Hand-over after the visit, pool cleaner enquiry

The customer supplies equipment to a large manufacturer of prefabricated pools, which packs a cleaner with each pool. They need a cordless tracked pool cleaner that scrubs floors and walls and collects the dirt. Volume is 60,000 a year. The manufacturer reopens prices every autumn, so they want 150 euros ex works in year one and 3% less each year after.

What it has to do:
- Work down to 3 m, IP68, in chlorinated or salt water, and stand in the sun.
- Run 1.8 hours on a charge, at 10 m/min or more.
- Move 10 m³/h of water and hold back everything above 0.2 mm.
- Hold 1 kg of wet leaves, in at least 2 litres.
- Never run its motors out of the water.

Fixed by others:
- The pool's locker: 400 mm along the cleaner, 440 mm across, 270 mm high, with everything closed.
- Their stock charger: 25.2 V, 1.78 A, 5.5 x 2.1 mm plug.
- A battery of no more than 100 Wh, the limit for the simpler transport rules.

Handling: no more than 9 kg dry. Owners pull it out full of water with one hand; allow 150 N. They empty it without tools and without turning it over. They change worn scrubbing parts themselves, and clear a blocked pump with a screwdriver at most.

The maker is an injection moulder with a hand assembly line. They have no two-shot or insert moulding and no plastic welding, and every minute on the line is counted in the price.

## Design

**What water and owner ask of it**

1. Load cases. At 3 m the water presses with 0.3 bar. The handle sees 150 N. A drained basket with 1 kg of leaves weighs about 15 N, a clogged one full of water about 31 N. I allow a tug of 50 N on the shut lid. On a wall the cleaner weighs about 4 N in water (estimate); with all the leaves' dry-land weight added, the tracks must lift 14 N.

**Pack, pump and basket in a 400 mm locker**

2. The brush sits in front, a sealed box in the middle and the basket behind. The two gearmotors lie end to end across the box, in front of the pack, and the pump motor hangs above the pack. Between pack and gearmotors, its 57 mm would stretch 358 mm over the tracks to 415, too long for the locker.

3. The basket lifts out under a rear lid. A dirt tray under the floor would be simpler, but the owner would have to turn the machine over.

4. Dirt enters a 22 x 160 mm opening, lifts a flap and stays in the basket. The flap shuts when the pump stops. The water passes 180 micron mesh and leaves through the top.

**A jet that also presses the tracks on**

5. The job is much water at little pressure, so the pump is an axial propeller of 54 mm in a 56.5 mm duct. A radial wheel would need a volute and an elbow to send the jet upward. Blade pitch is 60 mm a turn; at 2,500 rpm that is 17 m³/h without slip, so 10 m³/h leaves room for losses. The motor can give 0.15 N m, or 39 W. Held to 1.25 A for the run time, it gives about 22 W, which still turns the propeller at some 2,070 rpm: 14 m³/h without slip.

6. At 10 m³/h the jet presses with about 3 N (density x flow² / duct area). At a friction of 0.6, a 4 N cleaner needs 7 N on a wall, and the full 14 N needs 23 N. Low pressure under the floor must give the rest.

**One motor a side for track and brush**

7. Each front wheel has 68 inner teeth. A 12-tooth pinion drives it, and a 20-tooth gear takes the brush's motion from it. A separate brush motor would add about 350 g, another sealed shaft and its price. The penalty is that the brush throws dirt forward in reverse.

8. The gearmotor's 0.4 N m becomes 0.4 x 68/12 = 2.3 N m at the wheel. Lifting 14 N takes 7 N x 0.076 m = 0.5 N m a side. Before friction, that leaves 0.5 N m at each brush half, or 11 N at the fins.

9. The track is a TPU loop moulded 0.9% short: 133 mm² x 20 MPa x 0.0088 gives about 23 N in each run. That replaces a tensioner, as long as enough of it stays: stretched TPU relaxes, so the pull left after a season has to be tested, and a shorter loop would raise it. Inner teeth drive it and guide lugs keep it on.

10. The wheels turn on wet HDPE bushes, which need no seals. All four come from one mould, though only the front pair uses its gear. Both choices serve the price.

**Three shafts through the wall of a dry box**

11. Each shaft leaves through two lip seals rated 0.5 bar, with grease between them. They sit with a 688 bearing in one screwed cap, used three times. At 4 N m peak the pinion pushes with 63 N; 63 N x 27.8 mm / 50 mm³ = 35 MPa in the 316 drive shaft.

12. The bearing is tight on its 8.004 mm journal and slides in a 16.02 mm seat. It can therefore be pressed on by its inner ring, with the shaft's rear end on an anvil, and the cap comes off later for new seals.

13. Held to 1.25 A, the pump motor loses about 5 W (27 in, 22 out). Through 4 mm of plastic against its face that would take some 40 K, so it hangs on a die-cast aluminium mount washed by the pumped water.

14. The box closes on a 3 mm silicone cord in a groove 2.3 deep, under 18 screws. Outside pressure pushes the cover onto it.

**Energy under 100 Wh**

15. The charger's 25.2 V means six lithium cells in series. Two strings give 21.6 V x 4.6 Ah = 99.4 Wh. A third string would pass the limit.

16. Three leads leave the box, for socket, button and light. Their M8 connectors have 3, 4 and 5 poles, so none can be swapped. A two-electrode probe in the cover tells the controller when there is water.

**Work left to the owner**

17. A blue paddle opens the latch. The lid stops at 106°, and the basket comes out by a grip on its own cover. The brush sleeves wrap round their tubes and button on six studs. The pump's grille snaps in and is prised out.

18. The handle is part of the top panel, a 2.6 mm skin over three ribs. Six screws tie the panel to the shell. At 150 N their mean is 25 N, and the pair beside the handle carries more.

**Making**

- Outer covers: ASA for sunlight, moulded. Slides are kept for undercuts such as cross holes, barbs and lugs.
- Chassis and box: moulded PC-ABS, flame-retardant for the box, with drafted walls and side slides.
- Gears: the wheel in acetal against pinion and brush gear in glass-filled PBT, teeth drafted to leave the mould.
- Seal caps: moulded with stock, then bored in one cut so that seals and bearing share an axis.
- Drive shafts: turned, milled and ground from 316. Small pins are cold-headed.
- Meshes, inlet flap, cap seal and battery pad: die-cut. The meshes are glued in, since the maker has no insert moulding.
- Bought: motors, pack, bearings, shaft seals, O-rings, connectors, switch, socket, probe and screws.

**Assembly and service**

1. Fit strip, drain flaps and ballast to the chassis, then the brush rollers on their centre support.
2. Press bearings onto shafts and seals into caps. Build the pump into the box cover.
3. Fit gearmotors, drive shafts, caps and pack. Plug in with the cover beside the box, close, and leak-test through the test port. Add the duct.
4. Lower the unit into the chassis and screw it from below. Add gear plates and floats.
5. Build shell and panel. Connect the three leads with this top standing in front, then screw it on.
6. Fit propeller, grille, basket and lid.
7. Fit pinions, bushes, brush gears and wheels. Stretch on the tracks; add side plates, wheel covers and brush sleeves.

With the wheel covers off, the shell's screws can be reached through holes in the wheels.

**Check against the brief**

- Locker: met, 358 x 392 x 242 mm with the socket's cap screwed on, in 400 x 440 x 270 mm.
- 9 kg: budget 8 kg, to be weighed.
- 150 N lift: missed, and not yet safe. My estimates at the panel's sharpest corners run from 25 to 45 MPa, against a yield near 42. Thicker skin and rounder corners must bring all of them well below yield, at some weight. How thick and how round has to be worked out, and is the first thing to try on samples.
- 3 m, IP68: to be tested. The seals' rating covers it, but they run on unhardened 316, so wear is open. If samples show grooves, the shafts need a hard-coated track.
- Salt, chlorine and sun: to be tested. The outer covers are ASA, but the pump's aluminium mount relies on its paint, and the latch springs (304) and circlips (301) resist salt less well than 316. Stainless screws also sit in the mount's tapped threads, which paint doesn't protect. Should any of these corrode, the threads need sealant, the springs 316 wire and the circlips a better steel.
- 1.8 hours: missed narrowly. A full new pack gives 4.6 Ah / 2.55 A = 1.8 hours with nothing to spare, but the charging diode's voltage drop keeps it short of full, and an aged one will fall short. Rated currents would give only 4.6 Ah / 3.2 A = 1.4 hours, and the 100 Wh limit bars a larger pack. The controller therefore holds the pump to 2.55 - 2 x 0.6 - 0.1 (board and light) = 1.25 A; the flow and the hold on walls that this leaves have to be tested. To reach 1.8 hours, and to keep them as the pack ages, that limit must come down further; how far has to be worked out from measured capacity and currents.
- 100 Wh and charger: met, 99.4 Wh by the pack's rating, which leaves no room for larger cells. The charger fits six cells, 6 x 4.2 = 25.2 V, and the socket is 5.5 x 2.1 mm.
- 10 m/min: met at the pack's nominal 21.6 V, about 15 m/min by the motor's rating. Under full load with the pack down to 18 V, to be tested.
- 10 m³/h, and holding on walls: to be tested.
- 0.2 mm: met by the 180 micron mesh, missed by the machine as a whole. Some water bypasses the mesh, through a 0.3 mm gap between the basket and its inlet and through ungasketed gaps in the hull. A rubber lip at the inlet, gaskets in the hull's seams and slit rubber where the latch's hook and the side plates' clips pass through must close both, at some line time. Their sections and squeeze have to be worked out.
- Leaves: met, about 2.6 litres against 2. Leaves can clog the mesh, so the basket may come up with its own 5 N and 2.6 litres of leaves and water, 5 + 26 = 31 N, doubled to 62 N for a snatch. A grip 2.6 mm thick sees 20 MPa at 15 N, and would see 83 MPa at 62 N. It is therefore 5 mm thick, which gives 83 x (2.6 / 5)² = 22 MPa, about half the yield of ABS, at some moulding time. Ribs 3 mm wide carry the load on to hinge and catch at about 21 MPa. The catch takes some 38 N of it, or 10 MPa on its beak.
- No running in air: to be tested. Under water the probe lets the pump run, so the grille itself must keep a child's finger out. With a single ring its openings would be up to 11.5 mm wide. Two rings and a closed hub leave 5.2 mm, less than the 5.6 mm test finger for children under three. This takes about a fifth of the outlet's free area, half of it over the propeller's hub, which may cost flow.
- Service: met for basket, brushes and clearing the pump from above. The propeller comes out with a screwdriver too: a cross-head M4 screw in the tapped shaft end holds it, where a nut would need a 7 mm socket.
- Price: not costed, so neither 150 euros nor the yearly 3% is shown. Quotes for bought parts, mould costs and line minutes have to be added up before an offer. Shared wheel moulds, wet bushes, the tensioner-free track and the geared brush serve it.

**Open points**

The model below still lacks three changes.
- The handle's thicker skin and rounder corners hold up its release.
- The seals against bypass must be settled before series delivery.
- The pump's lower current limit must be set before the run time is promised.

design.py (build123d, millimetres) builds the pieces and their assembly, and ends with product, the parts list, where each made piece names the folder of its shop programs. Its other words: bodies: what moves as one, the first standing still; joins: how the copies of a body hold; joints: a tree, each at 0 in the pose drawn; after: joints that move first; holds_by: the pair that keeps a setting, or hand, or load; loose: taken away before the rest moves; stops: copies that meet at the end of a range; couples: gears, screws, belts and cables; rolls: how it runs on the floor; springs: their two ends; cables: drawn only; order: each copy with the way it comes from, and how far; show: about six seconds of the product at work; comes_out: pulls right out; along: threaded on before the wire is fixed; in_place: wound, tied or threaded where it sits; limbs: a latch, tab or flap that bends as part of its piece; carries: the load of its use; yearly: how many are made in a year; spec: the ratings, loads, sizes and flows of such a product; turn: leaves its place by turning; drives: what moves each axis; tools: tool points with their payload; tolerances: datums, sizes and fits that matter, by piece. Part 1 of 4:

FILE: design.py
"""Cordless tracked pool cleaner: x forward, z up, origin on the floor between the axles."""

from functools import cache
from math import acos, cos, degrees, hypot, pi, radians, sin, tan

from build123d import *


X, Y, Z = Vector(1, 0, 0), Vector(0, 1, 0), Vector(0, 0, 1)
SIDES = (-1, 1)  # right, left
DRAFT = 0.7
WALL = 2.6
SEAM = 0.4  # gap between covers
# Thread-forming screws: (pilot hole, clearance hole, boss)
SMALL, MEDIUM, LARGE = (2.3, 3.3, 6.4), (2.8, 3.9, 7.4), (3.4, 4.6, 8.6)

# Running gear. Sizes along an axle are distances from the centre plane.
WHEEL_R, WHEEL_RIBS = 74, 36
TRACK_RIBS, TRACK_BAND, TRACK_RIB_H, TRACK_TOOTH_H = 65, 4, 5, 3.5
PITCH_R = WHEEL_R + TRACK_BAND / 2  # the band's neutral line
TRACK_PITCH = 2 * pi * PITCH_R / WHEEL_RIBS  # as fitted
TRACK_STRETCH = 1.9  # at each end: the loop is moulded 0.9 % short, which gives 23 N in each run at 85 Shore A
RIM_Z, GUIDE_H = 3, 5  # guide lugs of the track run behind the wheel's rim
AXLE_X = (TRACK_RIBS - WHEEL_RIBS) * TRACK_PITCH / 4
AXLE_Z = WHEEL_R + TRACK_BAND + TRACK_RIB_H
WHEEL_Y, WHEEL_W = 153, 34
WEB_Z, WEB = 16, 3.4  # the web, from the track's inner edge
STUB_D, STUB_END, BUSH_D, BUSH_FLANGE, PLAY = 25, 179.5, 30, 2.5, 0.3
STUB_FOOT, STUB_RING_R = 150, 31  # each stub stands in a ring with spokes
KEY_W, KEY_L = 4, 4.5  # lugs of bush and disc
COVER_R, COVER_H, COVER_WALL, PETALS, PETAL_TURN = 73, 9, 2.5, 5, 5
NOTCH, SPIGOT_H, SPIGOT_ARC = (12, 2), 4, 76  # pry notch in the cover's rim
CLIP_X, CLIP_YS, CLIP_W, CLIP_T, BARB, LONG_BARB, CLIP_CATCH = 46, (-20, 20), 12, 2, 0.8, 1.2, 13  # clips of covers and plates
PLATE_Y, PLATE_LIP, PLATE_HALF, PLATE_H, PLATE_R, PLATE_DEPTH = 189, 6.5, 65, 70, 75, 12
PLATE_CLIP_Z, PLATE_POSTS = 16, [(i * 20, j * 48) for i in SIDES for j in SIDES]
MODULE, RING_TEETH, PINION_TEETH, BRUSH_TEETH, BACKLASH = 2, 68, 12, 20, 0.4
SHIFT, GEAR_Y, GEAR_W = 0.35, 156.5, 11.5  # all three gears have the same profile shift
PINION_HUB, CIRCLIP_T, CIRCLIP_GROOVE = 8.5, 0.8, (7.6, 0.9)  # DIN 471 8 x 0.8
PINION_ANGLE, BRUSH_ANGLE = 200, -51.5  # seen from the front axle
PINION_C, BRUSH_C = (MODULE * (RING_TEETH - n) / 2 for n in (PINION_TEETH, BRUSH_TEETH))
PINION_X, PINION_Z = AXLE_X + PINION_C * cos(radians(PINION_ANGLE)), AXLE_Z + PINION_C * sin(radians(PINION_ANGLE))
BRUSH_X, BRUSH_Z = AXLE_X + BRUSH_C * cos(radians(BRUSH_ANGLE)), AXLE_Z + BRUSH_C * sin(radians(BRUSH_ANGLE))

# Brush
BRUSH_R, FINS, FIN_LENGTHS, SLIT = 46.4, 14, 5, 1.5  # the fins bend 1 on the floor
TUBE_D, TUBE_BORE, TUBE_Y, TUBE_L, TUBE_KEYS, PLUG_L = 50, 44.6, 5, 127, 4, 14
SLEEVE_GRIP, SLEEVE_KEY = 0.6, (3, 1.2)
STUDS, STUD_NECK, STUD_HEAD, FINGER_L, SLEEVE_T = 6, (2.2, 8), (4.6, 10.4), 8, 2.5  # the sleeve wraps round its tube, and is buttoned on a row of studs
FLOOD_HOLES, FLOOD_D, FLOOD_R = 8, 6, 16  # in both adapters: the rollers fill and drain
INNER_DISC_R, OUTER_DISC_R, SUPPORT_T = 35, 30, 3.4
JOURNAL_D, SEAT_D, SEAT_END, BRUSH_BUSH_L, BRUSH_FLANGE, HEX, HEX_END = 16, 20, 149, 13, 1.5, 12, 122
SUPPORT_XS, SEAT_L, BUSH_ARM = (131, 146), 10.3, 5

# Skin. DECK: (x, z) of the top. CHANNEL: (x, half width at its top, at its foot, depth). NOSE: (z, x) of the front.
DECK = [(-175, 85), (-158, 131), (-122, 168), (-74, 196), (-26, 211.5), (35, 222), (100, 226.5), (180, 227)]
CHANNEL = [(-180, 95, 92, 0.6), (-154, 92, 87, 1.2), (-104, 87, 75, 3), (-26, 81, 61, 3.5), (20, 79, 55, 10), (56, 77, 50, 16), (190, 77, 49, 19)]
NOSE = [(95, 175), (130, 164.5), (165, 149), (200, 126.5), (235, 95)]
NOSE_BOW, NOSE_CORNER, NOSE_FOOT, TAIL_FOOT, EDGE_R = 4, 26, 119, 106, 2.5
NOSE_TIP = 167.3  # a narrow land for the gate at the foot of the nose
BODY_HALF, CREASE_Z, SIDE_LEAN, PLAN_TAPER = 151, 180, 10, 0.8
OPENING, SEAM_X, LEDGE = 138.3, -26, 5  # half width of the black top
PANEL_EDGE = [(97, OPENING, 22), (99.5, 65, 10), (131.5, 50, 11)]  # (x, y, radius)
LID_DROOP, DROOP_X = 8.5, -105  # the lid sinks between the shoulders toward its hinge
HANDLE_X, HANDLE_FRONT, HANDLE_Z, HANDLE_UNDER = 74, 103, 229, 217
HANDLE_ARCH, HANDLE_RISE, HANDLE_LEAN, HANDLE_BLEND = (115, 6), 4, 3, 3  # (half span, drop) of its arch; slopes of its top and its rear wall
TUNNEL = [(188, 65, 125, 43), (232, 43, 130, 52.5)]  # (z, from x, to x, half width)
ISLAND = [(200, 70, 52, 48), (226, 61, 31, 40)]  # (z, half width behind, front x, half width in front)
ISLAND_Z, ISLAND_SLOPE, ISLAND_BLEND = 210, 11.5, 2.5
PUMP_X, GRILLE_D, GRILLE_Z, GRILLE_TILT, GRILLE_FOOT, SPOKES, GRILLE_RINGS = 18, 67, 221, 8, 201, 6, (19, 33, 46.5)  # hub and rings leave openings of 5.2, too narrow for a child's finger
BUTTON_AT, BUTTON_W, BUTTON_Z, BEZEL = (43, -105), 23, 221, (32, 35)
SOCKET_AT, SOCKET_Z, SOCKET_H, SOCKET_THREAD = (41, 104), 220, 14, (20, 1.5)
CAP_DEPTH, CAP_THREAD_L, CAP_SEAL = 14, 11.5, (18.8, 3.5)  # screwed home on the nut, the socket squeezes the seal by 0.5
CAP_AT, DUST_AT = (39, 130), (79, 114)
LIGHT_Z, LIGHT_X, LIGHT_TILT, LIGHT_W, LIGHT_L = 159, 152, 26.5, 10.5, 56
LATCH_EDGE = [(-31.3, 59, 2), (-41, 59, 2), (-49.5, 43, 20), (-53.5, 26, 12)]
RECESS_EDGE, RECESS_FLOOR = [(-29.2, 60), (-43, 60), (-75, 42)], 185
LATCH_PIN, LATCH_OPEN, LATCH_LUG_Y, LATCH_SPRING, LATCH_SEAT = (-36, 198.5), 12, 55.5, (-33.4, 40), 203
LATCH_REST, SPRING_D, SPRING_WIRE, SPRING_FREE = (-48, 22, 196.5), 4, 0.6, 22
HOOK_X, HOOK_W, HOOK_LAP, KEEPER_Z, KEEPER_X = -39.1, 20, 2.3, 178.4, -34.6  # the catch lies nearly under the pins, so a pull does not open it
HOOK_SLOT = 7.4  # just passes the hook's toe, so that little water goes round the filter
HINGE_Z, KNUCKLE_R, LID_OPEN = 100, 4, 106
STOP_ARM = [(12, -38), (18, -38), (22, 0)]  # its tip and its leading edge, from the hinge
HINGE_PIN_SIZE, LATCH_PIN_SIZE, PIN_KNURL, HINGE_PIN_Y, LATCH_PIN_Y = (4, 20), (3, 16), 6, 149.6, 68
LID_RIB_Y, LID_RIB = 131.5, (12, 13, 12, 11, 9.5, 8, 5.5, 3, 0.3)  # heights of its ribs, from the stop arms on
WELLS = [(x, s * y) for x, y in ((-12, 128), (66, 128), (89, 78)) for s in SIDES]  # screws of the top panel
WELL_DEPTH, WELL_RIB = 13.5, (2.1, 4.9)  # two ribs tie each well to the wall: their thickness and their distance from its middle
TRAY_SCREWS, TRAY_SCREW_Z = [(87, s * 59) for s in SIDES], 212
GRILLE_BAR, GRILLE_ARM, GRILLE_BARB, GRILLE_SEAT = 7, 12, 0.7, (38, 2.4)  # depth of its hub and spokes; it snaps in from above, onto two seats of the panel
HOLDER_SPAN, HOLDER_Z, BUTTON_TRAVEL, SWITCH_NOSE = 44, 201, 1.5, 4.5  # switch holder
LIGHT_SCREW_Y, LIGHT_SEAT, LIGHT_BOARD, LIGHT_STEP = 14, -11, (12, 54), -8.5
EAR_XS, EAR_Z, EAR_W = (-100, 100), 143, 16  # their screws are reached through the wheels

# Chassis
FRAME_R, FRAME_Y, FRAME_IN, CHASSIS_WALL = 72.5, 142, 138.6, 3.4
FLOOR_Z, BAY_X, BAY_TOP, FRONT_X, REAR_X = 14, 77.5, 94.5, 155, -164
DRAIN_FACET = [(-160, 60), (-131, 21)]
DRAIN_Y, DRAIN_SLOTS, DRAIN_PITCH, DRAIN_PLUGS = 66, 6, 16, (-32, 0, 32)
INLET_X, INLET_L, INLET_W, INLET_TOP = -70, 22, 160, 44.3
STRIP_X, STRIP_L, STRIP_PLUGS, PLUG_D = -105, 264, (-120, -60, 0, 60, 120), 4  # one strip, behind the inlet; the way to the inlet is open
SLOT_W, SLOT_SEAT = 22.4, 21.6  # for the nose of the seal cap, which its foot locates to 0.1
GUIDE_PLAY, GUIDE_Z, RAMP_Z = 0.4, 48, 94  # ramps all round lead the basket in, and hold it from GUIDE_Z down
SIDE_GUIDE_XS, REAR_GUIDE_Y, FRONT_GUIDE_Y, FRONT_RAMP = (-55, -112), 115.5, 78, (-24, 76)
BALLAST, BALLAST_AT = (60, 78, 4), (37, 44)
# With the floats, buoyancy acts 12 above the centre of mass: it sinks tracks down, and weighs about 4 N in water, midway between the axles.
FLOAT, FLOAT_AT, FLOAT_Z, FLOAT_PEG_XS, FLOAT_PEG_D = (114, 82, 47), (39, 95), 148, (0, 62), 12
FLOAT_GROOVE, FLOAT_STOP_YS = (33, 33, 20), (68, 126)  # (from x, width, depth) for the leads; ribs under the top panel

# Basket
BASKET_Z, BASKET_WALL, BASKET_HALF, BASKET_FRONT, BASKET_REAR = 21, 2.4, 123, -38.5, -124
BASKET_RIM, BASKET_SLOPE, BASKET_RAKE, BAR, MESH = 166, 22, 13.5, 9, 0.3
COLLAR, COLLAR_TOP, FLAP_SCREWS, FLAP_X, FLAP_T = (-99, -46.5, 176), 47, (-60, 0, 60), -90.5, 1.5
BASKET_TOP_L, TOP_BAR, COVER_RIB, COVER_RIB_T, GRIP, GRIP_T = 121, 15, 6, 3, (115, 12, 29), 5  # the shut lid holds the basket down by its grip
FLIP_AT, FLIP_Y, FLIP_W, FLIP_OPEN = (4, -4), 67, 7, 267  # hinge of the basket's cover: its axis from the front of the rim, and the lugs' outer faces
CATCH_X, CATCH_Z, CATCH_FOOT, CATCH_W, CATCH_T, CATCH_LAP, CATCH_OPEN, BEAK_W = -149.2, 100, 89, 22, 2, 1, 4, 4  # its thumb catch hooks under a beak

# Sealed unit
BOX_X, BOX_L, BOX_W, BOX_Z, BOX_TOP, BOX_WALL, BOX_LID, FLANGE = 26, 91, 221, 21.5, 136, 4, 4, 14
BOX_FEET = [(x, s * 95) for x in (-8, 60) for s in SIDES]
BOX_SCREWS = [(x, s * y) for s in SIDES for x, y in [(x, y) for x in (-27, 79) for y in (20, 60, 97)] + [(x, 118) for x in (-8, 15, 72)]]
CORD, CORD_OFF, GROOVE = 3, 3.8, (3.8, 2.3)
MOTOR_Y, MOTOR_PCD, PILOT_D, PORT_SEAT, PORT_H, PORT_D, PORT_SCREW_R = 106.5, 28, 22, 4, 10.5, 34, 25
CAP_T, CAP_L, CAP_NOSE_D, CAP_BORE, BEARING_Z = 3, 28.5, 21.8, 15.96, 11
SHAFT_SEAT, CAP_SEAT, CAP_SEAT_Z = 8.004, 16.02, 9.5  # bearing 688, clearance C3: pressed on a journal of 8 k5, and free to slide in its cap
SEAL_ZS, SEAL_H, SEAL_TRACK = (17, 23), 5, 7.95  # two lip seals with grease between them; the bearing slips over their track without touching it
MOUNT_D, MOUNT_T, MOUNT_FLANGE, MOUNT_SCREW_R = 58, 3.3, 65, 36  # the pump's mount leads the motor's heat through the cover into the water
SHAFT_D, SHAFT_FLAT, COUPLING_D, SET_SCREW_Z = 8, 7, 16, 17
GEARBOX_L, CAN_L, ENCODER_L, MOTOR_D, MOTOR_SHAFT_L = 33, 50, 12, 36, 20  # gearbox of 27 to 1 on a 545 motor
PUMP_MOTOR_D, PUMP_MOTOR_L, PUMP_SHAFT_D = 57, 50, 10
IMPELLER_Z, IMPELLER_H, IMPELLER_D, HUB_D, BLADES = 181, 16, 54, 22, 3  # it lifts out through the duct
IMPELLER_THREAD = (4, 0.7, 10)  # tapped in the shaft's end, for a cross-head screw
DUCT_BORE, DUCT_WALL, DUCT_Z, DUCT_GAP, DUCT_FOOT_R, DUCT_ANGLES = 56.5, 2, 174, 0.6, 41, (68, 112, 243, 297)  # it fits one way only
BATTERY, BATTERY_X, CLAMP_Y, CLAMP_Z = (37, 138, 56), 4.5, 82, 36
BATTERY_PAD, PAD_SQUEEZE = (20, 120, 2), 0.65
BOARD, BOARD_AT, BOARD_Z, BOARD_T = (76, 70), (26, 67.5), 128, 1.6
BOARD_HOLES = [(i * (BOARD[0] / 2 - 4.5), j * (BOARD[1] / 2 - 4.5)) for i in SIDES for j in SIDES]
COVER_RIB_YS, TEST_PORT, TEST_THREAD, LEAD_D = (47, 66, 95), (26, -80), (12, 1.5, 10), 3.5
PROBE_AT = (48, -56.5)  # two electrodes: nothing runs unless they are under water
# Sealed M8 connectors in the cover: (y, poles). No plug fits another's receptacle.
RECEPTACLE_X, RECEPTACLES, ELBOW_Z, ELBOW_L = 59, {"Charge": (22, 3), "Button": (0, 4), "Light": (-22, 5)}, 15.5, 24
# Plugs on the main board: (x, y, turn, poles, pitch)
PLUGS = {"Pump plug": [(-19, 28.5, 0, 3, 3.96)], "Motor plug": [(0, 30, 0, 6, 2.5), (19.5, 30, 0, 6, 2.5)], "Battery plug": [(-31.5, 18, 90, 2, 3.96)],
         "Charge plug": [(33, 20, 90, 2, 2.5)], "Button plug": [(33, 10.5, 90, 2, 2)], "Light plug": [(33, 0, 90, 4, 2)], "Probe plug": [(18.5, -10.5, 90, 3, 2)]}
LIGHT_PADS = [(x, -24) for x in (-3.9, -1.3, 1.3, 3.9)]


# ---- Shapes that many pieces use ----

def slope(angle):
    return tan(radians(angle))


def peg(at, way, d, h, draft=DRAFT):
    """A round boss or core pin that narrows along its way."""
    plane = Plane(at, z_dir=way)
    return Solid.make_cone(d / 2, d / 2 - h * slope(draft), h, plane) if draft else Solid.make_cylinder(d / 2, h, plane)


def pad(at, way, w, l, h, r=0, draft=DRAFT):
    """A rib, block or pocket that narrows along its way; w lies along x, or along y if the way is x."""
    with BuildPart() as part:
        with BuildSketch(Plane(at, x_dir=Y if abs(Vector(way).X) > 0.99 else X, z_dir=way)) as foot:
            Rectangle(w, l)
            if r:
                fillet(foot.vertices(), r)
        extrude(amount=h, taper=draft)
    return part.part


def brick(x0, x1, y0, y1, z0, z1):
    return Solid.make_box(abs(x1 - x0), abs(y1 - y0), abs(z1 - z0), Plane((min(x0, x1), min(y0, y1), min(z0, z1))))


def outline(corners):
    """A face through corners (u, v) or (u, v, radius)."""
    with BuildSketch() as sketch:
        Polygon(*[c[:2] for c in corners], align=None)
        for u, v, r in (c for c in corners if len(c) > 2):
            fillet(sketch.vertices().sort_by_distance((u, v, 0))[0], r)
    face = sketch.sketch.face()
    return face if face.normal_at().Z > 0 else -face


def both_sides(corners):
    """Corners of the left half, and their mirror images."""
    return [*corners, *[(c[0], -c[1], *c[2:]) for c in reversed(corners)]]


def turned(corners):
    """A solid of revolution about z through corners (r, z) or (r, z, radius)."""
    return Solid.revolve(Plane.XZ * outline(corners), 360, Axis.Z)


def across(face, y0, y1):
    """A side outline (x, z) drawn out from y0 to y1."""
    return Solid.extrude(Pos(0, y0, 0) * (Plane.XZ * face), Y * (y1 - y0))


def along(face, x0, x1):
    """A front outline (y, z) drawn out from x0 to x1."""
    return Solid.extrude(Pos(x0, 0, 0) * (Plane.YZ * face), X * (x1 - x0))


def upright(face, z0, z1):
    return Solid.extrude(Pos(0, 0, z0) * face, Z * (z1 - z0))


def ruled(*levels):
    """A solid with straight sides through levels (z, face)."""
    return Solid.make_loft([Pos(0, 0, z) * face.outer_wire() for z, face in levels], ruled=True)


def grown(face, by):
    return Face(face.outer_wire().offset_2d(by, kind=Kind.INTERSECTION)) if by else face


def below(plane):
    """All that lies under a plane."""
    return plane * brick(-500, 500, -500, 500, -500, 0)


def polar(r, angle):
    return r * cos(radians(angle)), r * sin(radians(angle))


def spun(shape, count, start=0):
    return [Rot(0, 0, start + 360 * k / count) * shape for k in range(count)]


def side(s, x=0, y=0, z=AXLE_Z, turn=0):
    """A place on side s whose own z points outward."""
    return Plane((x, s * y, z), x_dir=X, z_dir=Y * s).location * Rot(0, 0, turn)


def oval(r, short=0):
    """The outline round both axles at radius r, about the middle of a track."""
    with BuildSketch() as sketch:
        SlotCenterToCenter(2 * (AXLE_X - short), 2 * r)
    return sketch.sketch.face()


def gear(teeth, root, tip, lean, backlash=0):
    """An involute outline of 20 degrees with a tooth on +x. root and tip: in modules from the shifted pitch circle. It is grown all round by lean."""
    pitch = MODULE * teeth / 2
    base, (root, tip) = pitch * cos(radians(20)), (pitch + MODULE * (SHIFT + h) + lean for h in (root, tip))
    involute = lambda r: tan(a := acos(min(base / r, 1))) - a
    half = lambda r: degrees((pi / 2 + 2 * SHIFT * slope(20)) / teeth + (lean + backlash / 2) / base + involute(pitch) - involute(r))
    start = max(base, root)
    flank = [(r, half(r)) for r in (start + (tip - start) * f for f in (0, 0.4, 1))]
    edges = []
    for k in range(teeth):
        at = lambda r, a, k=k: Vector(*polar(r, 360 * k / teeth + a))
        for s in SIDES:
            edges.append(Edge.make_three_point_arc(*[at(r, s * a) for r, a in flank[::-s]]))
            if root < start:
                edges.append(Edge.make_line(at(root, s * half(start)), at(start, s * half(start))))
        edges.append(Edge.make_line(at(tip, -half(tip)), at(tip, half(tip))))
        edges.append(Edge.make_line(at(root, half(start)), at(root, 360 / teeth - half(start))))
    return Face(Wire(edges))


def spur(teeth, z0, z1):
    """The drafted teeth of a pinion; the backlash comes off the wheel's ring."""
    return ruled(*[(z, gear(teeth, -1.25, 1, (z0 - z) * slope(DRAFT))) for z in (z0, z1)])


def flatted(d, flat, z0, z1, draft=0):
    """A shaft or its bore, with a flat toward +x."""
    return peg((0, 0, z0), Z, d, z1 - z0, draft) & below(Plane((flat - SHAFT_D / 2, 0, z0), z_dir=(1, 0, slope(draft))))


# ---- The skin ----

@cache
def deck_stations():
    line = Edge.make_spline([Vector(p) for p in DECK])
    return [(line.position_at(k / 24), Z.cross(line.tangent_at(k / 24))) for k in range(25)]


def deck_points(inset, droop=0):
    """Points and normals of the top's side outline, inset below the skin."""
    sink = lambda x: droop * (max(DROOP_X - x, 0) / (DROOP_X - DECK[0][0])) ** 2
    return [(p - n * (inset + sink(p.X)), n) for p, n in deck_stations()]


@cache
def deck_line(inset=0, droop=0):
    return Edge.make_spline([p for p, _ in deck_points(inset, droop)])


@cache
def deck_at(x):
    """The plane that touches the top at x."""
    line = deck_line()
    point = line.find_intersection_points(Axis((x, 0, 0), Y))[0]
    way = line.tangent_at(point)
    return Plane((x, 0, point.Y), x_dir=(way.X, 0, way.Y), z_dir=(-way.Y, 0, way.X))


@cache
def under_deck(inset, droop=0):
    line = deck_line(inset, droop)
    a, b = line @ 0, line @ 1
    return across(Face(Wire([line, *Wire.make_polygon([b, (b.X, 40), (a.X, 40), a], close=False).edges()])), -200, 200)


@cache
def channel(inset, droop=0):
    """The groove down the middle of lid and panel."""
    sections = []
    for (p, n), (skin, _) in zip(deck_points(inset, droop)[:-3], deck_stations()):
        a, b = next((a, b) for a, b in zip(CHANNEL, CHANNEL[1:]) if skin.X <= b[0])
        top, foot, depth = (u + (v - u) * (skin.X - a[0]) / (b[0] - a[0]) for u, v in zip(a[1:], b[1:]))
        half = [(foot, -depth), (top + (top - foot) / 2, depth / 2), (top + (top - foot) / 2, 20)]
        sections.append(Wire.make_polygon([(p.X + n.X * h, s * y, p.Y + n.Y * h) for s in SIDES for y, h in half[::s]]))
    return Solid.make_loft(sections)


@cache
def hull(inset):
    """Nose and leaning sides."""
    sections = []
    for k, (z, x) in enumerate(NOSE):
        (z0, x0), (z1, x1) = NOSE[max(k - 1, 0)], NOSE[min(k + 1, len(NOSE) - 1)]
        x -= inset * hypot(1, (x1 - x0) / (z1 - z0))
        half = BODY_HALF + (CREASE_Z - z) * slope(SIDE_LEAN) - inset
        rear = half - 280 * slope(PLAN_TAPER)
        with BuildSketch() as plan:
            with BuildLine():
                Polyline((x - NOSE_BOW, half), (-190, rear), (-190, -rear), (x - NOSE_BOW, -half))
                ThreePointArc((x - NOSE_BOW, -half), (x, 0), (x - NOSE_BOW, half))
            make_face()
            fillet(plan.vertices().group_by(Axis.X)[-1], NOSE_CORNER - inset)
        sections.append(Pos(0, 0, z) * plan.sketch.face().outer_wire())
    return Solid.make_loft(sections)


def flank_y(z, inset=0):
    """Half the width of the sides below the crease."""
    return BODY_HALF - inset + (EAR_Z - z) * slope(DRAFT)


@cache
def body(inset):
    with BuildPart() as part:
        add(hull(inset))
        add(along(outline([(s * flank_y(z, inset), z) for s in SIDES for z in (80, 250)[::s]]), -200, 200), mode=Mode.INTERSECT)
        add(under_deck(inset), mode=Mode.INTERSECT)
        if not inset:
            top = max(part.faces(), key=lambda f: f.area * (f.normal_at().Z > 0.5))
            fillet([e for e in top.edges() if e.center().Z > NOSE[0][0] + 1], EDGE_R)
    return part.part


def top_plan(grow=0, rear=-200):
    """The black top seen from above."""
    return grown(outline(both_sides([(rear, OPENING), *PANEL_EDGE])), grow)


def skirt(lift=0):
    """What is cut from under the shell: it follows the tracks, and leaves two ears a side."""
    with BuildSketch() as sketch:
        add(Pos(0, AXLE_Z) * oval(FRAME_R + 0.15 + lift))
        add(outline([(-300, 0), (300, 0), (300, NOSE_FOOT + lift), (0, NOSE_FOOT + lift), (0, TAIL_FOOT + lift), (-300, TAIL_FOOT + lift)]))
        for x in EAR_XS:
            half, foot = EAR_W / 2 - lift / 5, EAR_Z - 7 + lift
            add(outline([(x - half + 1, foot, 4), (x + half - 1, foot, 4), (x + half + 1, 175), (x - half - 1, 175)]), mode=Mode.SUBTRACT)
    return across(sketch.sketch.face(), -300, 300)


LIGHT = Plane((LIGHT_X, 0, LIGHT_Z), x_dir=Y, z_dir=(cos(radians(LIGHT_TILT)), 0, sin(radians(LIGHT_TILT))))
LIGHT_LUG = Plane((0, 0, -8.4), x_dir=X, z_dir=(0, -sin(radians(LIGHT_TILT)), cos(radians(LIGHT_TILT))))  # in the plane of the nose; its z is the robot's x
LUG_T = 3.2
DRAIN = Plane((DRAIN_FACET[0][0], 0, DRAIN_FACET[0][1]), x_dir=Y,
              z_dir=(DRAIN_FACET[1][1] - DRAIN_FACET[0][1], 0, DRAIN_FACET[0][0] - DRAIN_FACET[1][0]))  # its y runs down the facet
HINGE_X = deck_line(KNUCKLE_R, LID_DROOP).find_intersection_points(Axis((0, HINGE_Z, 0), X))[0].X
ARM_EDGE = (Vector(STOP_ARM[2]) - Vector(STOP_ARM[1])).normalized()
STOP_X, STOP_Z, _ = Vector(HINGE_X, HINGE_Z) + (Vector(STOP_ARM[1]) + ARM_EDGE * 4 + ARM_EDGE.cross(Z) * HINGE_PIN_SIZE[0] / 2).rotate(Axis.Z, LID_OPEN)
CHASSIS_PINS = [(HINGE_X, HINGE_Z), (STOP_X, STOP_Z)]


def frame_inside(z):
    """Half the chassis' inner width."""
    return FRAME_IN + (z - HINGE_Z) * slope(0.55)


def well_floor(x):
    """The height at which a boss of the top panel stands in its well."""
    return round(deck_at(x).origin.Z) - WELL_DEPTH


# ---- Covers ----

def shell_room(wall, ledge):
    """The hollow under the shell's wall and under the ledge that carries panel and lid."""
    with BuildPart() as part:
        add(body(wall))
        seat = upright(top_plan(wall * 0.7, DROOP_X), 90, 250)
        add([seat - under_deck(ledge), (seat & brick(0, 200, -76, 76, 90, 250)) - hull(ledge)], mode=Mode.SUBTRACT)
    return part.part


def light_slot(grow=0):
    return LIGHT * pad((0, 0, -6.6), Z, LIGHT_W + 0.1 + 2 * grow, LIGHT_L + 0.1 + 2 * grow, 10, 4.8 + grow, -1.5)


def well_ribs(x, y):
    """They run to the side wall, or from the wells beside the handle to the nose."""
    (t, off), turn = WELL_RIB, 0 if x > HANDLE_X else 90 * y / abs(y)
    return [Pos(x, y, well_floor(x) - WALL) * Rot(0, 0, turn) * pad((20, s * off, 0), Z, 40, t, 20, 0, -DRAFT) for s in SIDES]


def make_shell():
    with BuildPart() as wells:  # for the bosses of the top panel
        add([peg((x, y, well_floor(x) - WALL), Z, 12.6, 20, -1.5).rotate(Axis((x, y, 0), Z), -90 * y / abs(y)) for x, y in WELLS])
        add([rib for x, y in WELLS for rib in well_ribs(x, y)])
        add(body(WALL / 2), mode=Mode.INTERSECT)
        add(upright(top_plan(0.5), 90, 250) - body(WALL + 0.4), mode=Mode.SUBTRACT)
    holes = [peg((x, y, well_floor(x)), Z, 8, 20, -1.5) + peg((x, y, well_floor(x) - 5), Z, MEDIUM[1], 6, 0) for x, y in WELLS]
    holes += [peg((x, -160, EAR_Z), Y, MEDIUM[1], 320, 0) for x in EAR_XS]
    holes += [LIGHT * (LIGHT_LUG * peg((s * LIGHT_SCREW_Y, 0, 0), Z, SMALL[0], 7)) for s in SIDES]
    bosses = [LIGHT * (LIGHT_LUG * peg((s * LIGHT_SCREW_Y, 0, 0), Z, SMALL[2], 12, -DRAFT) & below(Plane.XY.offset(-1.5))) for s in SIDES]
    with BuildPart() as part:
        add(body(0))
        add(shell_room(WALL + 0.2, 2 * WALL), mode=Mode.SUBTRACT)
        add(upright(top_plan(), 90, 250) - body(WALL), mode=Mode.SUBTRACT)  # seat of panel and lid
        add([upright(top_plan(-LEDGE), 90, 250), brick(-200, DROOP_X + 5, -OPENING, OPENING, 90, 250), tunnel(2.5), skirt(), brick(NOSE_TIP, 200, -100, 100, 90, 150)], mode=Mode.SUBTRACT)
        add([wells.part, *bosses])
        add([*holes, light_slot(), LIGHT * brick(-9.2, 9.2, 20, 32, -10, -6.1)], mode=Mode.SUBTRACT)
    return part.part


def tunnel(grow=0):
    """The finger room under the handle."""
    levels = [(z - grow * (k == 0), outline(both_sides([(x0 - grow * 1.2, y + grow, 5 + grow), (x1 + grow, y + grow, 5 + grow)])))
              for k, (z, x0, x1, y) in enumerate(TUNNEL)]
    return ruled(*levels)


def bezel(grow, z):
    return z, Pos(*BUTTON_AT) * outline(both_sides([(s * (BEZEL[0] / 2 + grow), BEZEL[1] / 2 + grow, 13.5 + grow) for s in SIDES]))


def button_plan(grow):
    half = BUTTON_W / 2 + grow
    return outline(both_sides([(s * half, half, 8.5 + grow) for s in SIDES]))


def handle(inset):
    """It arches across the channel; its rear edge is rounded."""
    (half, drop), lean = HANDLE_ARCH, slope(HANDLE_LEAN)
    crest = (inset, -inset) if inset else (0, 0, HANDLE_BLEND)
    section = Plane.XZ * outline([(inset - (30 - inset) * lean, -30), (60, -30), (60, 60 * slope(HANDLE_RISE) - inset), crest]).outer_wire()
    return Solid.make_loft([Pos(HANDLE_X - k * k * drop * lean, k * half, HANDLE_Z - k * k * drop) * section for k in (-1, 0, 1)])


def island(inset):
    """The rise on which the outlet stands."""
    with BuildPart() as part:
        add(ruled(*[(z, outline(both_sides([(-40, rear - inset), (x - 1.3 * inset, front - inset, 3)]))) for z, rear, x, front in ISLAND]))
        add(below(Plane((SEAM_X, 0, ISLAND_Z - inset), z_dir=(-slope(ISLAND_SLOPE), 0, 1))), mode=Mode.INTERSECT)
        if not inset:
            fillet(part.faces().sort_by(Axis.Z)[-1].edges().sort_by(Axis.X)[1:], ISLAND_BLEND)
    return part.part


@cache
def panel_body(inset):
    """All that lies under the top panel's face, inset below it."""
    with BuildPart() as part:
        add(under_deck(inset))
        add(channel(inset), mode=Mode.SUBTRACT)
        add(handle(inset))
        add(hull(inset), mode=Mode.INTERSECT)
        add(island(inset))
        add(peg((*SOCKET_AT, SOCKET_Z - inset), Z, 30 + 2 * inset, 12, -25), mode=Mode.SUBTRACT)  # dish of the socket
    return part.part


def handle_ribs(grow=0):
    """The three walls under the handle."""
    return [pad((x, 0, HANDLE_UNDER - grow), Z, 2 + 2 * grow, l, 18, 0, -1) for x, l in ((HANDLE_X + 1.5, 136), (TRAY_SCREWS[0][0], 141), (HANDLE_FRONT - 2.5, 112))]


def handle_gap(grow=0):
    """The opening under the handle's rear wall."""
    return pad((HANDLE_X + 1, 0, 200), Z, 5.4 + 2 * grow, 99.6 + 2 * grow, HANDLE_UNDER - 200 + grow)


def keeper_room():
    return pad((SEAM_X, 0, KEEPER_Z), Z, 20, HOOK_W + 10, 40, 0, -DRAFT)


def grille_seats():
    """Two arcs that hang beside the outlet. The grille stands on their ledges, and its barbs catch in the notch between these."""
    (width, t), r = GRILLE_SEAT, GRILLE_D / 2 + 0.35
    foot, top = GRILLE_FOOT - t, GRILLE_Z + 3
    with BuildPart() as part:
        add(turned([(r - 2.3, foot), (r + 2, foot), (r + 2.3, top), (r - 2.3, top)]))
        add(pad((0, 0, foot), Z, width, 100, top - foot, 0, -DRAFT), mode=Mode.INTERSECT)
        add(pad((0, 0, foot), Z, GRILLE_ARM + 0.8, 100, t + GRILLE_BARB + 0.8), mode=Mode.SUBTRACT)
    return Pos(PUMP_X, 0) * part.part


def grille_hole():
    return peg((PUMP_X, 0, GRILLE_FOOT), Z, GRILLE_D + 0.7, 30, -DRAFT)


def make_top_panel():
    # (x, y, foot, screw, depth of its hole) of each boss
    bosses = [(x, y, well_floor(x), MEDIUM, WELL_DEPTH - 2.3) for x, y in WELLS] + [(x, y, TRAY_SCREW_Z, MEDIUM, 12.5) for x, y in TRAY_SCREWS]
    bosses += [(BUTTON_AT[0] + s * HOLDER_SPAN / 2, BUTTON_AT[1], HOLDER_Z + WALL, SMALL, 14.5 + 1.2 * s) for s in SIDES]
    with BuildPart() as hanging:
        add([*handle_ribs(), grille_seats(), *[peg((x, y, z), Z, screw[2], 28, -DRAFT) for x, y, z, screw, _ in bosses]])
        keeper = [(KEEPER_X, KEEPER_Z), (SEAM_X + 2.3, KEEPER_Z), (SEAM_X + 2.8, 215), (SEAM_X + SEAM + 0.1, 215), (SEAM_X + 0.1, KEEPER_Z + WALL), (KEEPER_X, KEEPER_Z + WALL)]
        add(across(outline(keeper), -HOOK_W, HOOK_W) & keeper_room())  # keeper of the latch
        add([pad((SEAM_X + 4.5, s * 12.5, KEEPER_Z), Z, 6, 1.4, 36, 0, -0.55) for s in SIDES])  # its gussets
        add([pad((FLOAT_AT[0], s * y, FLOAT_Z + FLOAT[2] + 0.4), Z, 30, 1.3, 32, 0, -0.55) for y in FLOAT_STOP_YS for s in SIDES])  # ribs that keep the floats down
        add(panel_body(WALL / 2), mode=Mode.INTERSECT)
    sleeve, guide = (Pos(*BUTTON_AT) * button_plan(grow) for grow in (2.3, 0.3))  # bezel of the button: a raised rim, a funnel and a guide
    rim = ruled((BUTTON_Z - 8, sleeve), (BUTTON_Z - 5, grown(sleeve, 0.1)), bezel(0.6, BUTTON_Z - 0.5), bezel(0, BUTTON_Z + 7)) & under_deck(-1)
    funnel = ruled((BUTTON_Z - 9, guide), (BUTTON_Z - 3, grown(guide, 0.08)), bezel(-2, BUTTON_Z + 0.6), bezel(-1.5, BUTTON_Z + 8))
    with BuildPart() as part:
        add(panel_body(0))
        add(panel_body(WALL), mode=Mode.SUBTRACT)
        add(upright(top_plan(-SEAM, SEAM_X), 150, 250), mode=Mode.INTERSECT)
        add([tunnel() - brick(HANDLE_X - 1, HANDLE_FRONT, -80, 80, HANDLE_UNDER, 250), handle_gap()], mode=Mode.SUBTRACT)
        add([hanging.part, rim])
        add([*[peg((x, y, z), Z, screw[0], depth) for x, y, z, screw, depth in bosses], funnel,
             grille_hole(), peg((*SOCKET_AT, 210), Z, SOCKET_THREAD[0] + 0.3, 20, 0)], mode=Mode.SUBTRACT)
    return part.part


def make_handle_recess():
    with BuildPart() as part:
        add(tunnel(2.2))
        add(panel_body(WALL + 0.1), mode=Mode.INTERSECT)
        add([pad((x, y - 3 * y / abs(y), TRAY_SCREW_Z), -Z, 11, 17, WALL, 5, 0) for x, y in TRAY_SCREWS])  # lugs
        add(tunnel(), mode=Mode.SUBTRACT)
        add([*handle_ribs(0.3), *[peg((x, y, TRAY_SCREW_Z), -Z, MEDIUM[1], 5, 0) for x, y in TRAY_SCREWS]], mode=Mode.SUBTRACT)
    return part.part


def recess(grow=0):
    """The finger recess of the latch."""
    top = grown(outline(both_sides([(*c, 3) for c in RECESS_EDGE])), grow)
    foot = [(RECESS_EDGE[0][0] - 0.5, RECESS_EDGE[0][1] - 0.6, 3), (RECESS_EDGE[1][0], RECESS_EDGE[1][1] - 0.6, 3), (RECESS_EDGE[2][0] + 8, RECESS_EDGE[2][1] - 8, 3)]
    return ruled((RECESS_FLOOR - grow, grown(outline(both_sides(foot)), grow)), (212, top))


@cache
def lid_body(inset):
    with BuildPart() as part:
        add(under_deck(inset, LID_DROOP))
        add([channel(inset, LID_DROOP), recess(inset * 0.9)], mode=Mode.SUBTRACT)
    return part.part


def lid_rib(y):
    section = lambda p, n, high: Wire.make_polygon([(p.X - n.X * h, y + w, p.Y - n.Y * h) for w, h in ((-1.3, 0), (1.3, 0), (0.8, high), (-0.8, high))])
    return Solid.make_loft([section(p, n, high) for (p, n), high in zip(deck_points(WALL - 0.6, LID_DROOP)[3:], LID_RIB)])


def stop_arm(y):
    """Hangs from the lid, and meets a pin of the chassis when the lid is open."""
    (x0, z0), (x1, _), (x2, z2) = STOP_ARM
    edge = Pos(HINGE_X, HINGE_Z) * outline([(x0, z0, 1.5), (x1, z0, 1.5), (x2, z2), (x2 + 0.7, 60), (-2, 60), (-2, 4), (KNUCKLE_R - 0.5, 0)])
    return across(edge, y - 5, y + 5) & pad((HINGE_X, y, HINGE_Z + z0), Z, 80, 2.4, 100, 0, -0.55)


def make_lid():
    half, (pin_x, pin_z), (rest_x, rest_y, rest_z) = OPENING - SEAM, LATCH_PIN, LATCH_REST
    knuckle = Pos(HINGE_X, HINGE_Z) * outline([(-2, 0.7 - KNUCKLE_R), (KNUCKLE_R - 0.3, 0.1 - KNUCKLE_R, KNUCKLE_R - 0.7), (KNUCKLE_R + 0.3, 22), (-2, 22)])
    with BuildPart() as under:  # knuckles, stop arms, and bosses of the latch's pins
        add([along(outline([(s * (half - 0.5), 90), (s * (half - 0.1), 130), (s * (half - 9), 130), (s * (half - 8.6), 90)]), -180, -150) & across(knuckle, -half, half) for s in SIDES])
        add([stop_arm(s * LID_RIB_Y) for s in SIDES])
        add([pad((pin_x, s * (LATCH_PIN_Y - 3.6), pin_z - 3.5), Z, 7, 7, 12, 0, -DRAFT) for s in SIDES])
        add(lid_body(WALL / 2), mode=Mode.INTERSECT)
    seats = [peg((LATCH_SPRING[0], s * LATCH_SPRING[1], RECESS_FLOOR - 1), Z, SPRING_D - 2 * SPRING_WIRE - 0.2, 5, 2) for s in SIDES]  # of springs and latch
    seats += [pad((rest_x, s * rest_y, RECESS_FLOOR - 1), Z, 4, 1.8, rest_z - RECESS_FLOOR + 1) for s in SIDES]
    stop = pin_x + (HOOK_X - pin_x - (pin_z - RECESS_FLOOR + WALL * 0.9) * sin(radians(LATCH_OPEN))) / cos(radians(LATCH_OPEN))
    holes = [peg((HINGE_X, s * half, HINGE_Z), Y * -s, HINGE_PIN_SIZE[0] + 0.3, 10, 0) for s in SIDES]
    holes += [peg((pin_x, s * 55, pin_z), Y * s, LATCH_PIN_SIZE[0] - 0.03, 15, 0) for s in SIDES]
    with BuildPart() as part:
        add(lid_body(0))
        add(lid_body(WALL), mode=Mode.SUBTRACT)
        add(brick(-200, SEAM_X - SEAM, -half, half, HINGE_Z, 250) + peg((HINGE_X, -half, HINGE_Z), Y, 2 * KNUCKLE_R - 0.2, 2 * half, 0), mode=Mode.INTERSECT)
        add([under.part, *seats, *[lid_rib(s * LID_RIB_Y) for s in SIDES]])
        add([*holes, brick(stop, stop + HOOK_SLOT, -HOOK_W / 2 - 0.4, HOOK_W / 2 + 0.4, RECESS_FLOOR - 5, RECESS_FLOOR + 1)], mode=Mode.SUBTRACT)  # and the slot of the hook
    return part.part


LATCH_TOP = Plane((-31, 0, 207.8), z_dir=(-slope(16), 0, 1))


def make_latch():
    pin_x, pin_z = LATCH_PIN
    with BuildPart() as part:
        add(upright(outline(both_sides(LATCH_EDGE)), 190, 215) & below(LATCH_TOP))
        add(below(LATCH_TOP.offset(-WALL)), mode=Mode.SUBTRACT)
        fillet(max(part.faces(), key=lambda f: f.area * f.normal_at().Z).edges(), 0.8)
        hanging = [pad((HOOK_X + 1.3, 0, KEEPER_Z - 4.5), Z, 2.2, HOOK_W, 35, 0, -0.55)]
        for s in SIDES:
            hanging += [pad((pin_x, s * LATCH_LUG_Y, pin_z - 3.5), Z, 7, 2.6, 15, 0, -DRAFT),
                        pad((LATCH_REST[0], s * LATCH_REST[1], LATCH_REST[2]), Z, 4, 1.8, 10, 0, -DRAFT),
                        peg((LATCH_SPRING[0], s * LATCH_SPRING[1], LATCH_SEAT), Z, SPRING_D - 0.1, 8, -DRAFT),
                        peg((LATCH_SPRING[0], s * LATCH_SPRING[1], LATCH_SEAT - 3.5), Z, SPRING_D - 2 * SPRING_WIRE - 0.5, 8, -2)]
        add([shape & below(LATCH_TOP.offset(-1)) for shape in hanging])
        toe = outline([(HOOK_X + 1, KEEPER_Z - 4.5), (HOOK_X + 3, KEEPER_Z - 4.5), (KEEPER_X + HOOK_LAP, KEEPER_Z - 1.2), (KEEPER_X + HOOK_LAP, KEEPER_Z - 0.5), (HOOK_X + 1, KEEPER_Z - 0.5)])
        add(across(toe, -HOOK_W / 2, HOOK_W / 2))
        add([peg((pin_x, s * 50, pin_z), Y * s, LATCH_PIN_SIZE[0] + 0.25, 10, 0) for s in SIDES], mode=Mode.SUBTRACT)
    return part.part


GRILLE_TOP = Plane((0, 0, GRILLE_Z - GRILLE_FOOT), z_dir=(-slope(GRILLE_TILT), 0, 1))


def grille_slits():
    return [pad((s * (GRILLE_ARM / 2 + 0.7), 0, -1), Z, 1.4, 100, GRILLE_Z - GRILLE_FOOT - WALL - 1, 0, 0.55) - peg((0, 0, -1), Z, GRILLE_D - 6, 30, 0) for s in SIDES]


def grille_bars():
    """Closed hub, rings and spokes. Hub and spokes go deep inside the duct's mouth, and narrow both ways from the rim's underside."""
    (hub, *rings), z = GRILLE_RINGS, GRILLE_Z - GRILLE_FOOT - WALL
    section = lambda u: [(u + s * half, z + h) for s in SIDES for half, h in ((0.88, -7), (1, 0), (0.9, 5))[::s]]
    way = lambda a: Vector(*polar(1, a), cos(radians(a)) * slope(GRILLE_TILT))
    thin = [[(0, 6), (hub / 2 - 0.5, 6), (hub / 2 - 0.5, 24), (0, 24)], *[[(ring / 2 + s * half, h) for s in SIDES for half, h in ((1, 6), (0.75, 24))[::s]] for ring in rings]]
    bars = [turned(section(hub / 2)), *[turned(corners) - below(GRILLE_TOP.offset(-WALL)) for corners in thin]]
    bars += [Solid.extrude(Pos(way(a) * hub / 2) * Rot(0, 0, a) * (Plane.YZ * outline(section(0))), way(a) * (GRILLE_D - hub - 7) / 2) for a in range(0, 360, 360 // SPOKES)]
    room = below(GRILLE_TOP.offset(-0.3)) - below(GRILLE_TOP.offset(-0.3 - GRILLE_BAR)) - (below(GRILLE_TOP.offset(-WALL)) - peg((0, 0, 0), Z, DUCT_BORE - 2.5, 30, -2))
    return [bar & room for bar in bars]


def make_grille():
    r, foot, barb = GRILLE_D / 2, GRILLE_D / 2 + 0.25, GRILLE_BARB
    # Steep ramps: the barbs hold against fingers, and a screwdriver prises the grille out to clear the impeller
    barbs = turned([(r - 2, -2.2), (foot - 0.5, -2.2), (foot + barb, 0), (foot + barb, barb + 0.25), (foot - 0.1, barb + 0.7), (r - 2, barb + 0.7)])
    with BuildPart() as part:
        add(peg((0, 0, 0), Z, 2 * foot, 30) & below(GRILLE_TOP))
        fillet(part.faces().filter_by(GeomType.PLANE).sort_by(Axis.Z)[-1].edges(), 1.5)
        add(barbs & brick(-GRILLE_ARM / 2, GRILLE_ARM / 2, -r - 5, r + 5, -5, 5))
        add([peg((0, 0, -3), Z, GRILLE_D - 3.6, 30) & below(GRILLE_TOP.offset(-WALL)), *grille_slits()], mode=Mode.SUBTRACT)
        add(peg((0, 0, 0), Z, 2 * r - 9, 30, -DRAFT), mode=Mode.SUBTRACT)
        add(grille_bars())
    return part.part


def make_button():
    """Its origin is the middle of its face."""
    with BuildPart() as part:
        add(ruled((-8, button_plan(0)), (0, button_plan(-0.1))))
        fillet(part.edges().group_by(Axis.Z)[-1], 1.5)
        add(upright(button_plan(1.8), -9.5, -8))  # flange
        add(ruled((-9.5, button_plan(-1.8)), (-2, button_plan(-1.95))), mode=Mode.SUBTRACT)
        add(peg((0, 0, -1.5), -Z, 7, 9))
        add(peg((0, 0, -11), Z, 3.9, 5, 0), mode=Mode.SUBTRACT)  # on the switch's stem
        add(peg((0, 0, -6), Z, 2.8, 4), mode=Mode.SUBTRACT)
    return part.part


def make_switch_holder():
    with BuildPart() as part:
        add(pad((0, 0, 0), Z, HOLDER_SPAN + 9, 20, WALL, 6, 0))
        add([pad((0, s * 11, WALL), -Z, HOLDER_SPAN - 4, 2.4, 7) for s in SIDES])
        with Locations((0, 0, WALL)):
            Hole(6.1)
            with GridLocations(HOLDER_SPAN, 0, 2, 1):
                Hole(SMALL[1] / 2)
    return part.part


def make_light_window():
    """Built in the plane of the nose; only the lens shows."""
    w, l = LIGHT_BOARD
    with BuildPart() as part:
        add(pad((0, 0, -7), Z, LIGHT_W, LIGHT_L, 9, 4.8))
        crown = lambda z: Solid.make_cylinder(300 + z, 20, Plane((-10, 0, -300), x_dir=Y, z_dir=X))
        add(crown(0.6), mode=Mode.INTERSECT)
        add(pad((0, 0, LIGHT_SEAT - 2), Z, w + 5.4, l + 8, -LIGHT_SEAT - 4.4, 3))
        add([(pad((s * (LIGHT_SCREW_Y - 1), 0.7, -17), Z, 11, 10, 13, 1.5) & below(LIGHT_LUG)) - below(LIGHT_LUG.offset(-LUG_T)) for s in SIDES])
        add(pad((0, 0, LIGHT_SEAT - 2), Z, w + 0.8, l + 0.8, LIGHT_STEP - LIGHT_SEAT + 2, 1), mode=Mode.SUBTRACT)
        add(pad((0, 0, LIGHT_STEP - 1), Z, LIGHT_W - 3.6, LIGHT_L - 4, 12, 3) & crown(-1.4), mode=Mode.SUBTRACT)
        add([pad((s * LIGHT_SCREW_Y, 0.7, -17), Z, SMALL[1], 4.4, 13, 1.2) for s in SIDES], mode=Mode.SUBTRACT)
    return part.part


def make_socket_cap():
    r, minor = SOCKET_THREAD[0] / 2, (SOCKET_THREAD[0] - SOCKET_THREAD[1]) / 2
    with BuildPart() as part:
        add(turned([(r, 0), (12.4, 0), (12, 16, 1.5), (0, 16), (0, CAP_DEPTH), (minor - 0.05, CAP_DEPTH), (minor, CAP_THREAD_L), (r, CAP_THREAD_L)]))  # thread M20 x 1.5, tapped
        add(spun(pad((12.4, 0, 0), Z, 1.4, 1.5, 11), 24))
        add(peg((0, 0, 15.5), Z, 4, 3, 3))  # stud of the tether
    return part.part


def make_cap_seal():
    with BuildPart() as part:
        add(peg((0, 0, 0), Z, *CAP_SEAL, 0))
    return part.part


def make_dust_cover():
    with BuildPart() as part:
        add(pad((0, 0, 0), Z, 24, 17, 6, 6, 5))
        fillet(part.edges().group_by(Axis.Z)[-1], 1.5)
        add([peg((4, 0, 6), -Z, 5.5, 4.5), peg((-7, 0, 7), -Z, 2.5, 8, 0)], mode=Mode.SUBTRACT)
    return part.part


# ---- Running gear: each piece's z points outward ----

def track_station(k):
    """The place on the moulded track's inner face that lies k pitches from its front, with its y pointing out."""
    run = 2 * (AXLE_X - TRACK_STRETCH)
    half = run + pi * PITCH_R
    flip, s = divmod(k * 2 * half / TRACK_RIBS + run + pi * PITCH_R / 2, half)
    return Rot(0, 0, 180 * flip) * Pos(min(s, run) - run / 2, 0) * Rot(0, 0, -degrees(max(s - run, 0) / PITCH_R)) * Pos(0, WHEEL_R)

def make_track():
    z0, z1, tip = 0.3, WHEEL_W - 0.4, TRACK_BAND + TRACK_RIB_H
    with BuildPart() as rib:
        add(upright(outline([(-3.1, TRACK_BAND - 0.5), (3.1, TRACK_BAND - 0.5), (1.5, TRACK_BAND + 1.7), (1, tip), (-1, tip), (-1.5, TRACK_BAND + 1.7)]), z0, z1))
        add(along(outline([(0, z0), (TRACK_BAND, z0), (tip, z0 + 0.8), (tip, z1 - 1.8, 1.5), (TRACK_BAND, z1), (0, z1)]), -5, 5), mode=Mode.INTERSECT)
    tooth = upright(outline([(-4.1, 0.5), (4.1, 0.5), (3.3, -TRACK_TOOTH_H), (-3.3, -TRACK_TOOTH_H)]), WEB_Z + WEB + 0.5, z1)
    guide = upright(outline([(-2.2, 0.5), (2.2, 0.5), (1.9, -GUIDE_H), (-1.9, -GUIDE_H)]), z0, RIM_Z - 0.4)
    with BuildPart() as part:
        add(upright(oval(WHEEL_R + TRACK_BAND, TRACK_STRETCH), z0, z1))
        add(upright(oval(WHEEL_R, TRACK_STRETCH), z0, z1), mode=Mode.SUBTRACT)
        add([track_station(k + step) * shape for k in range(TRACK_RIBS) for step, shape in ((0, rib.part), (0, tooth), (0.5, guide))])
    return part.part


DRUM_R = WHEEL_R - TRACK_TOOTH_H - 0.4
DRUM_BORE_R = DRUM_R - 2.5


def make_wheel():
    face, drum = WEB_Z + WEB, DRUM_R
    hub0, hub1 = STUB_FOOT + BUSH_FLANGE + PLAY - WHEEL_Y, STUB_END - PLAY - WHEEL_Y
    lean, bore = slope(DRAFT), (BUSH_D + PLAY) / 2
    catch, x, edge = WHEEL_W - CLIP_CATCH, CLIP_X + BARB + 0.4, WHEEL_R - (face - RIM_Z) * lean
    walls = [pad((s * (x + 1.1), 0, face - 0.5), Z, 2.2, 2 * (drum**2 - (x + 2.2) ** 2) ** 0.5 - 2.5, WHEEL_W - face - 1.5, 0, 0.55) for s in SIDES]
    catches = [across(outline([(s * (CLIP_X + 0.1), catch), (s * (x + 1), catch), (s * (x + 1), catch + 4.5), (s * (CLIP_X + 0.1), catch + 1)]), y - CLIP_W / 2, y + CLIP_W / 2)
               for s in SIDES for y in CLIP_YS]  # for the cover's clips, each over a window
    windows = [brick(s * (CLIP_X - 4), s * x, y - CLIP_W / 2 - 0.5, y + CLIP_W / 2 + 0.5, WEB_Z - 1, face + 0.01) for s in SIDES for y in CLIP_YS]
    spokes = spun(pad(((bore + drum) / 2, 0, face - 0.5), Z, drum - bore - 3, 1.8, 6), 6)
    rib = lambda thin: outline([(drum - 1, -2 + thin), (WHEEL_R - thin, -1.5 + thin), (WHEEL_R - thin, 1.5 - thin), (drum - 1, 2 - thin)])
    ring = [(z, gear(RING_TEETH, -1, 1.25, (WEB_Z - z) * lean, BACKLASH)) for z in (RIM_Z - 0.5, WEB_Z)]
    with BuildPart() as part:
        add(turned([(0, RIM_Z), (edge - 0.5, RIM_Z), (edge, RIM_Z + 0.5), (WHEEL_R, face), (drum, face), (drum - 0.2, WHEEL_W),
                    (DRUM_BORE_R + 0.4, WHEEL_W), (DRUM_BORE_R, WHEEL_W - 0.6), (DRUM_BORE_R - 0.2, face), (bore + 2.7, face), (bore + 2.2, hub1), (0, hub1)]))
        add([*walls, *catches, *spokes])
        add(turned([(bore + 2.2, RIM_Z - 1), (bore + 2.7, WEB_Z), (60, WEB_Z), (60, RIM_Z - 1)]), mode=Mode.SUBTRACT)
        add(turned([(0, hub0), (bore + 2.1, hub0), (bore + 2.2, RIM_Z), (0, RIM_Z)]))
        add([*windows, peg((0, 0, hub0), Z, 2 * bore, hub1 - hub0 + 1), *spun(peg((32, 0, WEB_Z - 1), Z, 11, WEB + 2), 6, 30)], mode=Mode.SUBTRACT)
        add(spun(peg((hypot(EAR_XS[1] - AXLE_X, EAR_Z - AXLE_Z), 0, WEB_Z - 1), Z, 9, WEB + 2), 2, 90), mode=Mode.SUBTRACT)  # for the shell's screws and their driver
        add(spun(ruled((face - 0.5, rib(0.05)), (WHEEL_W, rib(0.25))), WHEEL_RIBS, 180 / WHEEL_RIBS))  # between the track's teeth
        add(ruled(*ring) - peg((0, 0, -2), Z, 100, 20, 0), mode=Mode.SUBTRACT)
    return part.part


PETAL = [(10, 0, 3), (44, 24, 16), (62.5, 12, 18)]
PETAL_FLOOR = [(24, 0, 5), (44, 16, 10), (56, 8, 12)]
WEDGE, WEDGE_FLOOR = [(22, 0, 0.8), (60, 8.5, 5.5)], [(42, 0, 0.6), (56.5, 3.5, 2)]


@cache
def cover_body(inset):
    """All that lies under the wheel cover's face, inset below it."""
    r, top = COVER_R - inset, COVER_H - inset
    leaf = lambda c: grown(outline([c[0], *both_sides(c[1:])]), inset * 0.55)
    with BuildPart() as part:
        add(turned([(0, -12 * bool(inset)), (r, -12 * bool(inset)), (r - 0.2, top, 6 - inset), (65.5, top), (64, top - 0.8), (0, top - 0.8)]))
        add(spun(ruled((top - 4.3, leaf(PETAL_FLOOR)), (top - 0.7, leaf(PETAL))), PETALS, PETAL_TURN), mode=Mode.SUBTRACT)
        if inset < COVER_WALL:
            wedges = ruled((top - 2, leaf(WEDGE_FLOOR)), (top - 0.7, leaf(WEDGE)))
            add(spun(wedges, PETALS, PETAL_TURN + 180 / PETALS), mode=Mode.SUBTRACT)
    return part.part


def clip(x, y, root, catch, s, barb, shoulder=None, ramp=0):
    """A snap arm that hangs from z = root, with its face at x and its barb, toward s, under z = catch. Above a shoulder it is as thick as at the barb. With a ramp it can be pried off."""
    thin, land = (root - catch) * slope(0.6), catch - ramp
    face = [(-thin, root)] if shoulder is None else [(barb + (root - shoulder) * slope(0.6), root), (barb, shoulder), (0, shoulder - 1.5)]
    section = [*face, (0, catch), (barb, land), (barb, land - 0.8), (-0.8, land - 3.5), (0.1 - CLIP_T, land - 3.5), (-CLIP_T - 1.2 * thin, root)]
    return across(outline([(x + s * u, z) for u, z in section]), y - CLIP_W, y + CLIP_W) & pad((x, y, root), -Z, 20, CLIP_W - 1 + 2 * thin, root - land + 4, 0, 0.6)


def pry_notch(grow=0):
    return pad((COVER_R - 1, 0, -1), Z, 8, NOTCH[0] + 2 * grow, NOTCH[1] + 1 + grow, 0, 10)


def make_wheel_cover():
    r = DRUM_BORE_R - 0.25
    spigot = Solid.revolve(Plane.XZ * outline([(r - 2.2, COVER_H), (r + 0.1, COVER_H), (r - 0.04, 1 - SPIGOT_H), (r - 0.7, -SPIGOT_H), (r - 2, -SPIGOT_H)]), SPIGOT_ARC, Axis.Z)
    spigot &= pad((0, 0, COVER_H), -Z, 200, 2 * (r - 3) * sin(radians(SPIGOT_ARC / 2)), 20).rotate(Axis.Z, SPIGOT_ARC / 2)
    hanging = [*[clip(s * CLIP_X, y, COVER_H, -CLIP_CATCH, s, BARB, -0.5, BARB) for s in SIDES for y in CLIP_YS], *spun(spigot, 2, 90 - SPIGOT_ARC / 2)]
    with BuildPart() as part:
        add(cover_body(0))
        add([cover_body(COVER_WALL), pry_notch()], mode=Mode.SUBTRACT)
        add(Compound(hanging) & (cover_body(COVER_WALL / 2) + peg((0, 0, 0), -Z, 2 * COVER_R, 30, 0)))  # long clips, and two arcs that centre it in the wheel
    return part.part


def make_wheel_bush():
    length, lean = STUB_END - STUB_FOOT - 0.1, slope(DRAFT)
    r, bore = BUSH_D / 2, STUB_D / 2 + 0.1
    with BuildPart() as part:
        add(turned([(bore + 0.6, 0), (r + 4, 0), (r + 4, BUSH_FLANGE), (r, BUSH_FLANGE), (r - (length - 3) * lean, length - 0.6), (r - 1, length),
                    (bore - length * lean, length), (bore, 0.6)]))
        add(spun(brick(bore - 2.6, bore, -KEY_W / 2, KEY_W / 2, length - 2 * KEY_L + 0.3, length - KEY_L - 1.2), 2))
    return part.part


def make_wheel_disc():
    with BuildPart() as part:
        add(peg((0, 0, 0), Z, BUSH_D + 6, 3, 0))
        add(spun(pad((STUB_D / 2 - 2, 0, 0.5), -Z, 2.6, KEY_W, KEY_L, 0, 1), 2))
        add(peg((0, 0, -1), Z, LARGE[1], 5, 0), mode=Mode.SUBTRACT)
    return part.part


@cache
def plate_body(inset):
    """All that lies under the side plate's face, inset below it."""
    foot = -PLATE_DEPTH - bool(inset)
    with BuildPart() as part:
        add(brick(-100, 100, -100, 100, foot, -inset))
        lip = turned([(0, -inset - 0.5), (PLATE_R + 12 - inset * 0.4, -inset - 0.5), (PLATE_R + 2.2 - inset * 0.4, PLATE_LIP - inset), (0, PLATE_LIP - inset)])
        add([Pos(s * AXLE_X, 0) * lip for s in SIDES])
        add(pad((0, 0, foot), Z, 2 * (PLATE_HALF - inset), 2 * (PLATE_H - inset), 25), mode=Mode.INTERSECT)
        add([peg((s * AXLE_X, 0, foot), Z, 2 * (PLATE_R + inset), 25, -DRAFT) for s in SIDES], mode=Mode.SUBTRACT)
    return part.part


PLATE_CATCH = frame_inside(AXLE_Z - PLATE_CLIP_Z) - PLATE_Y - 0.1
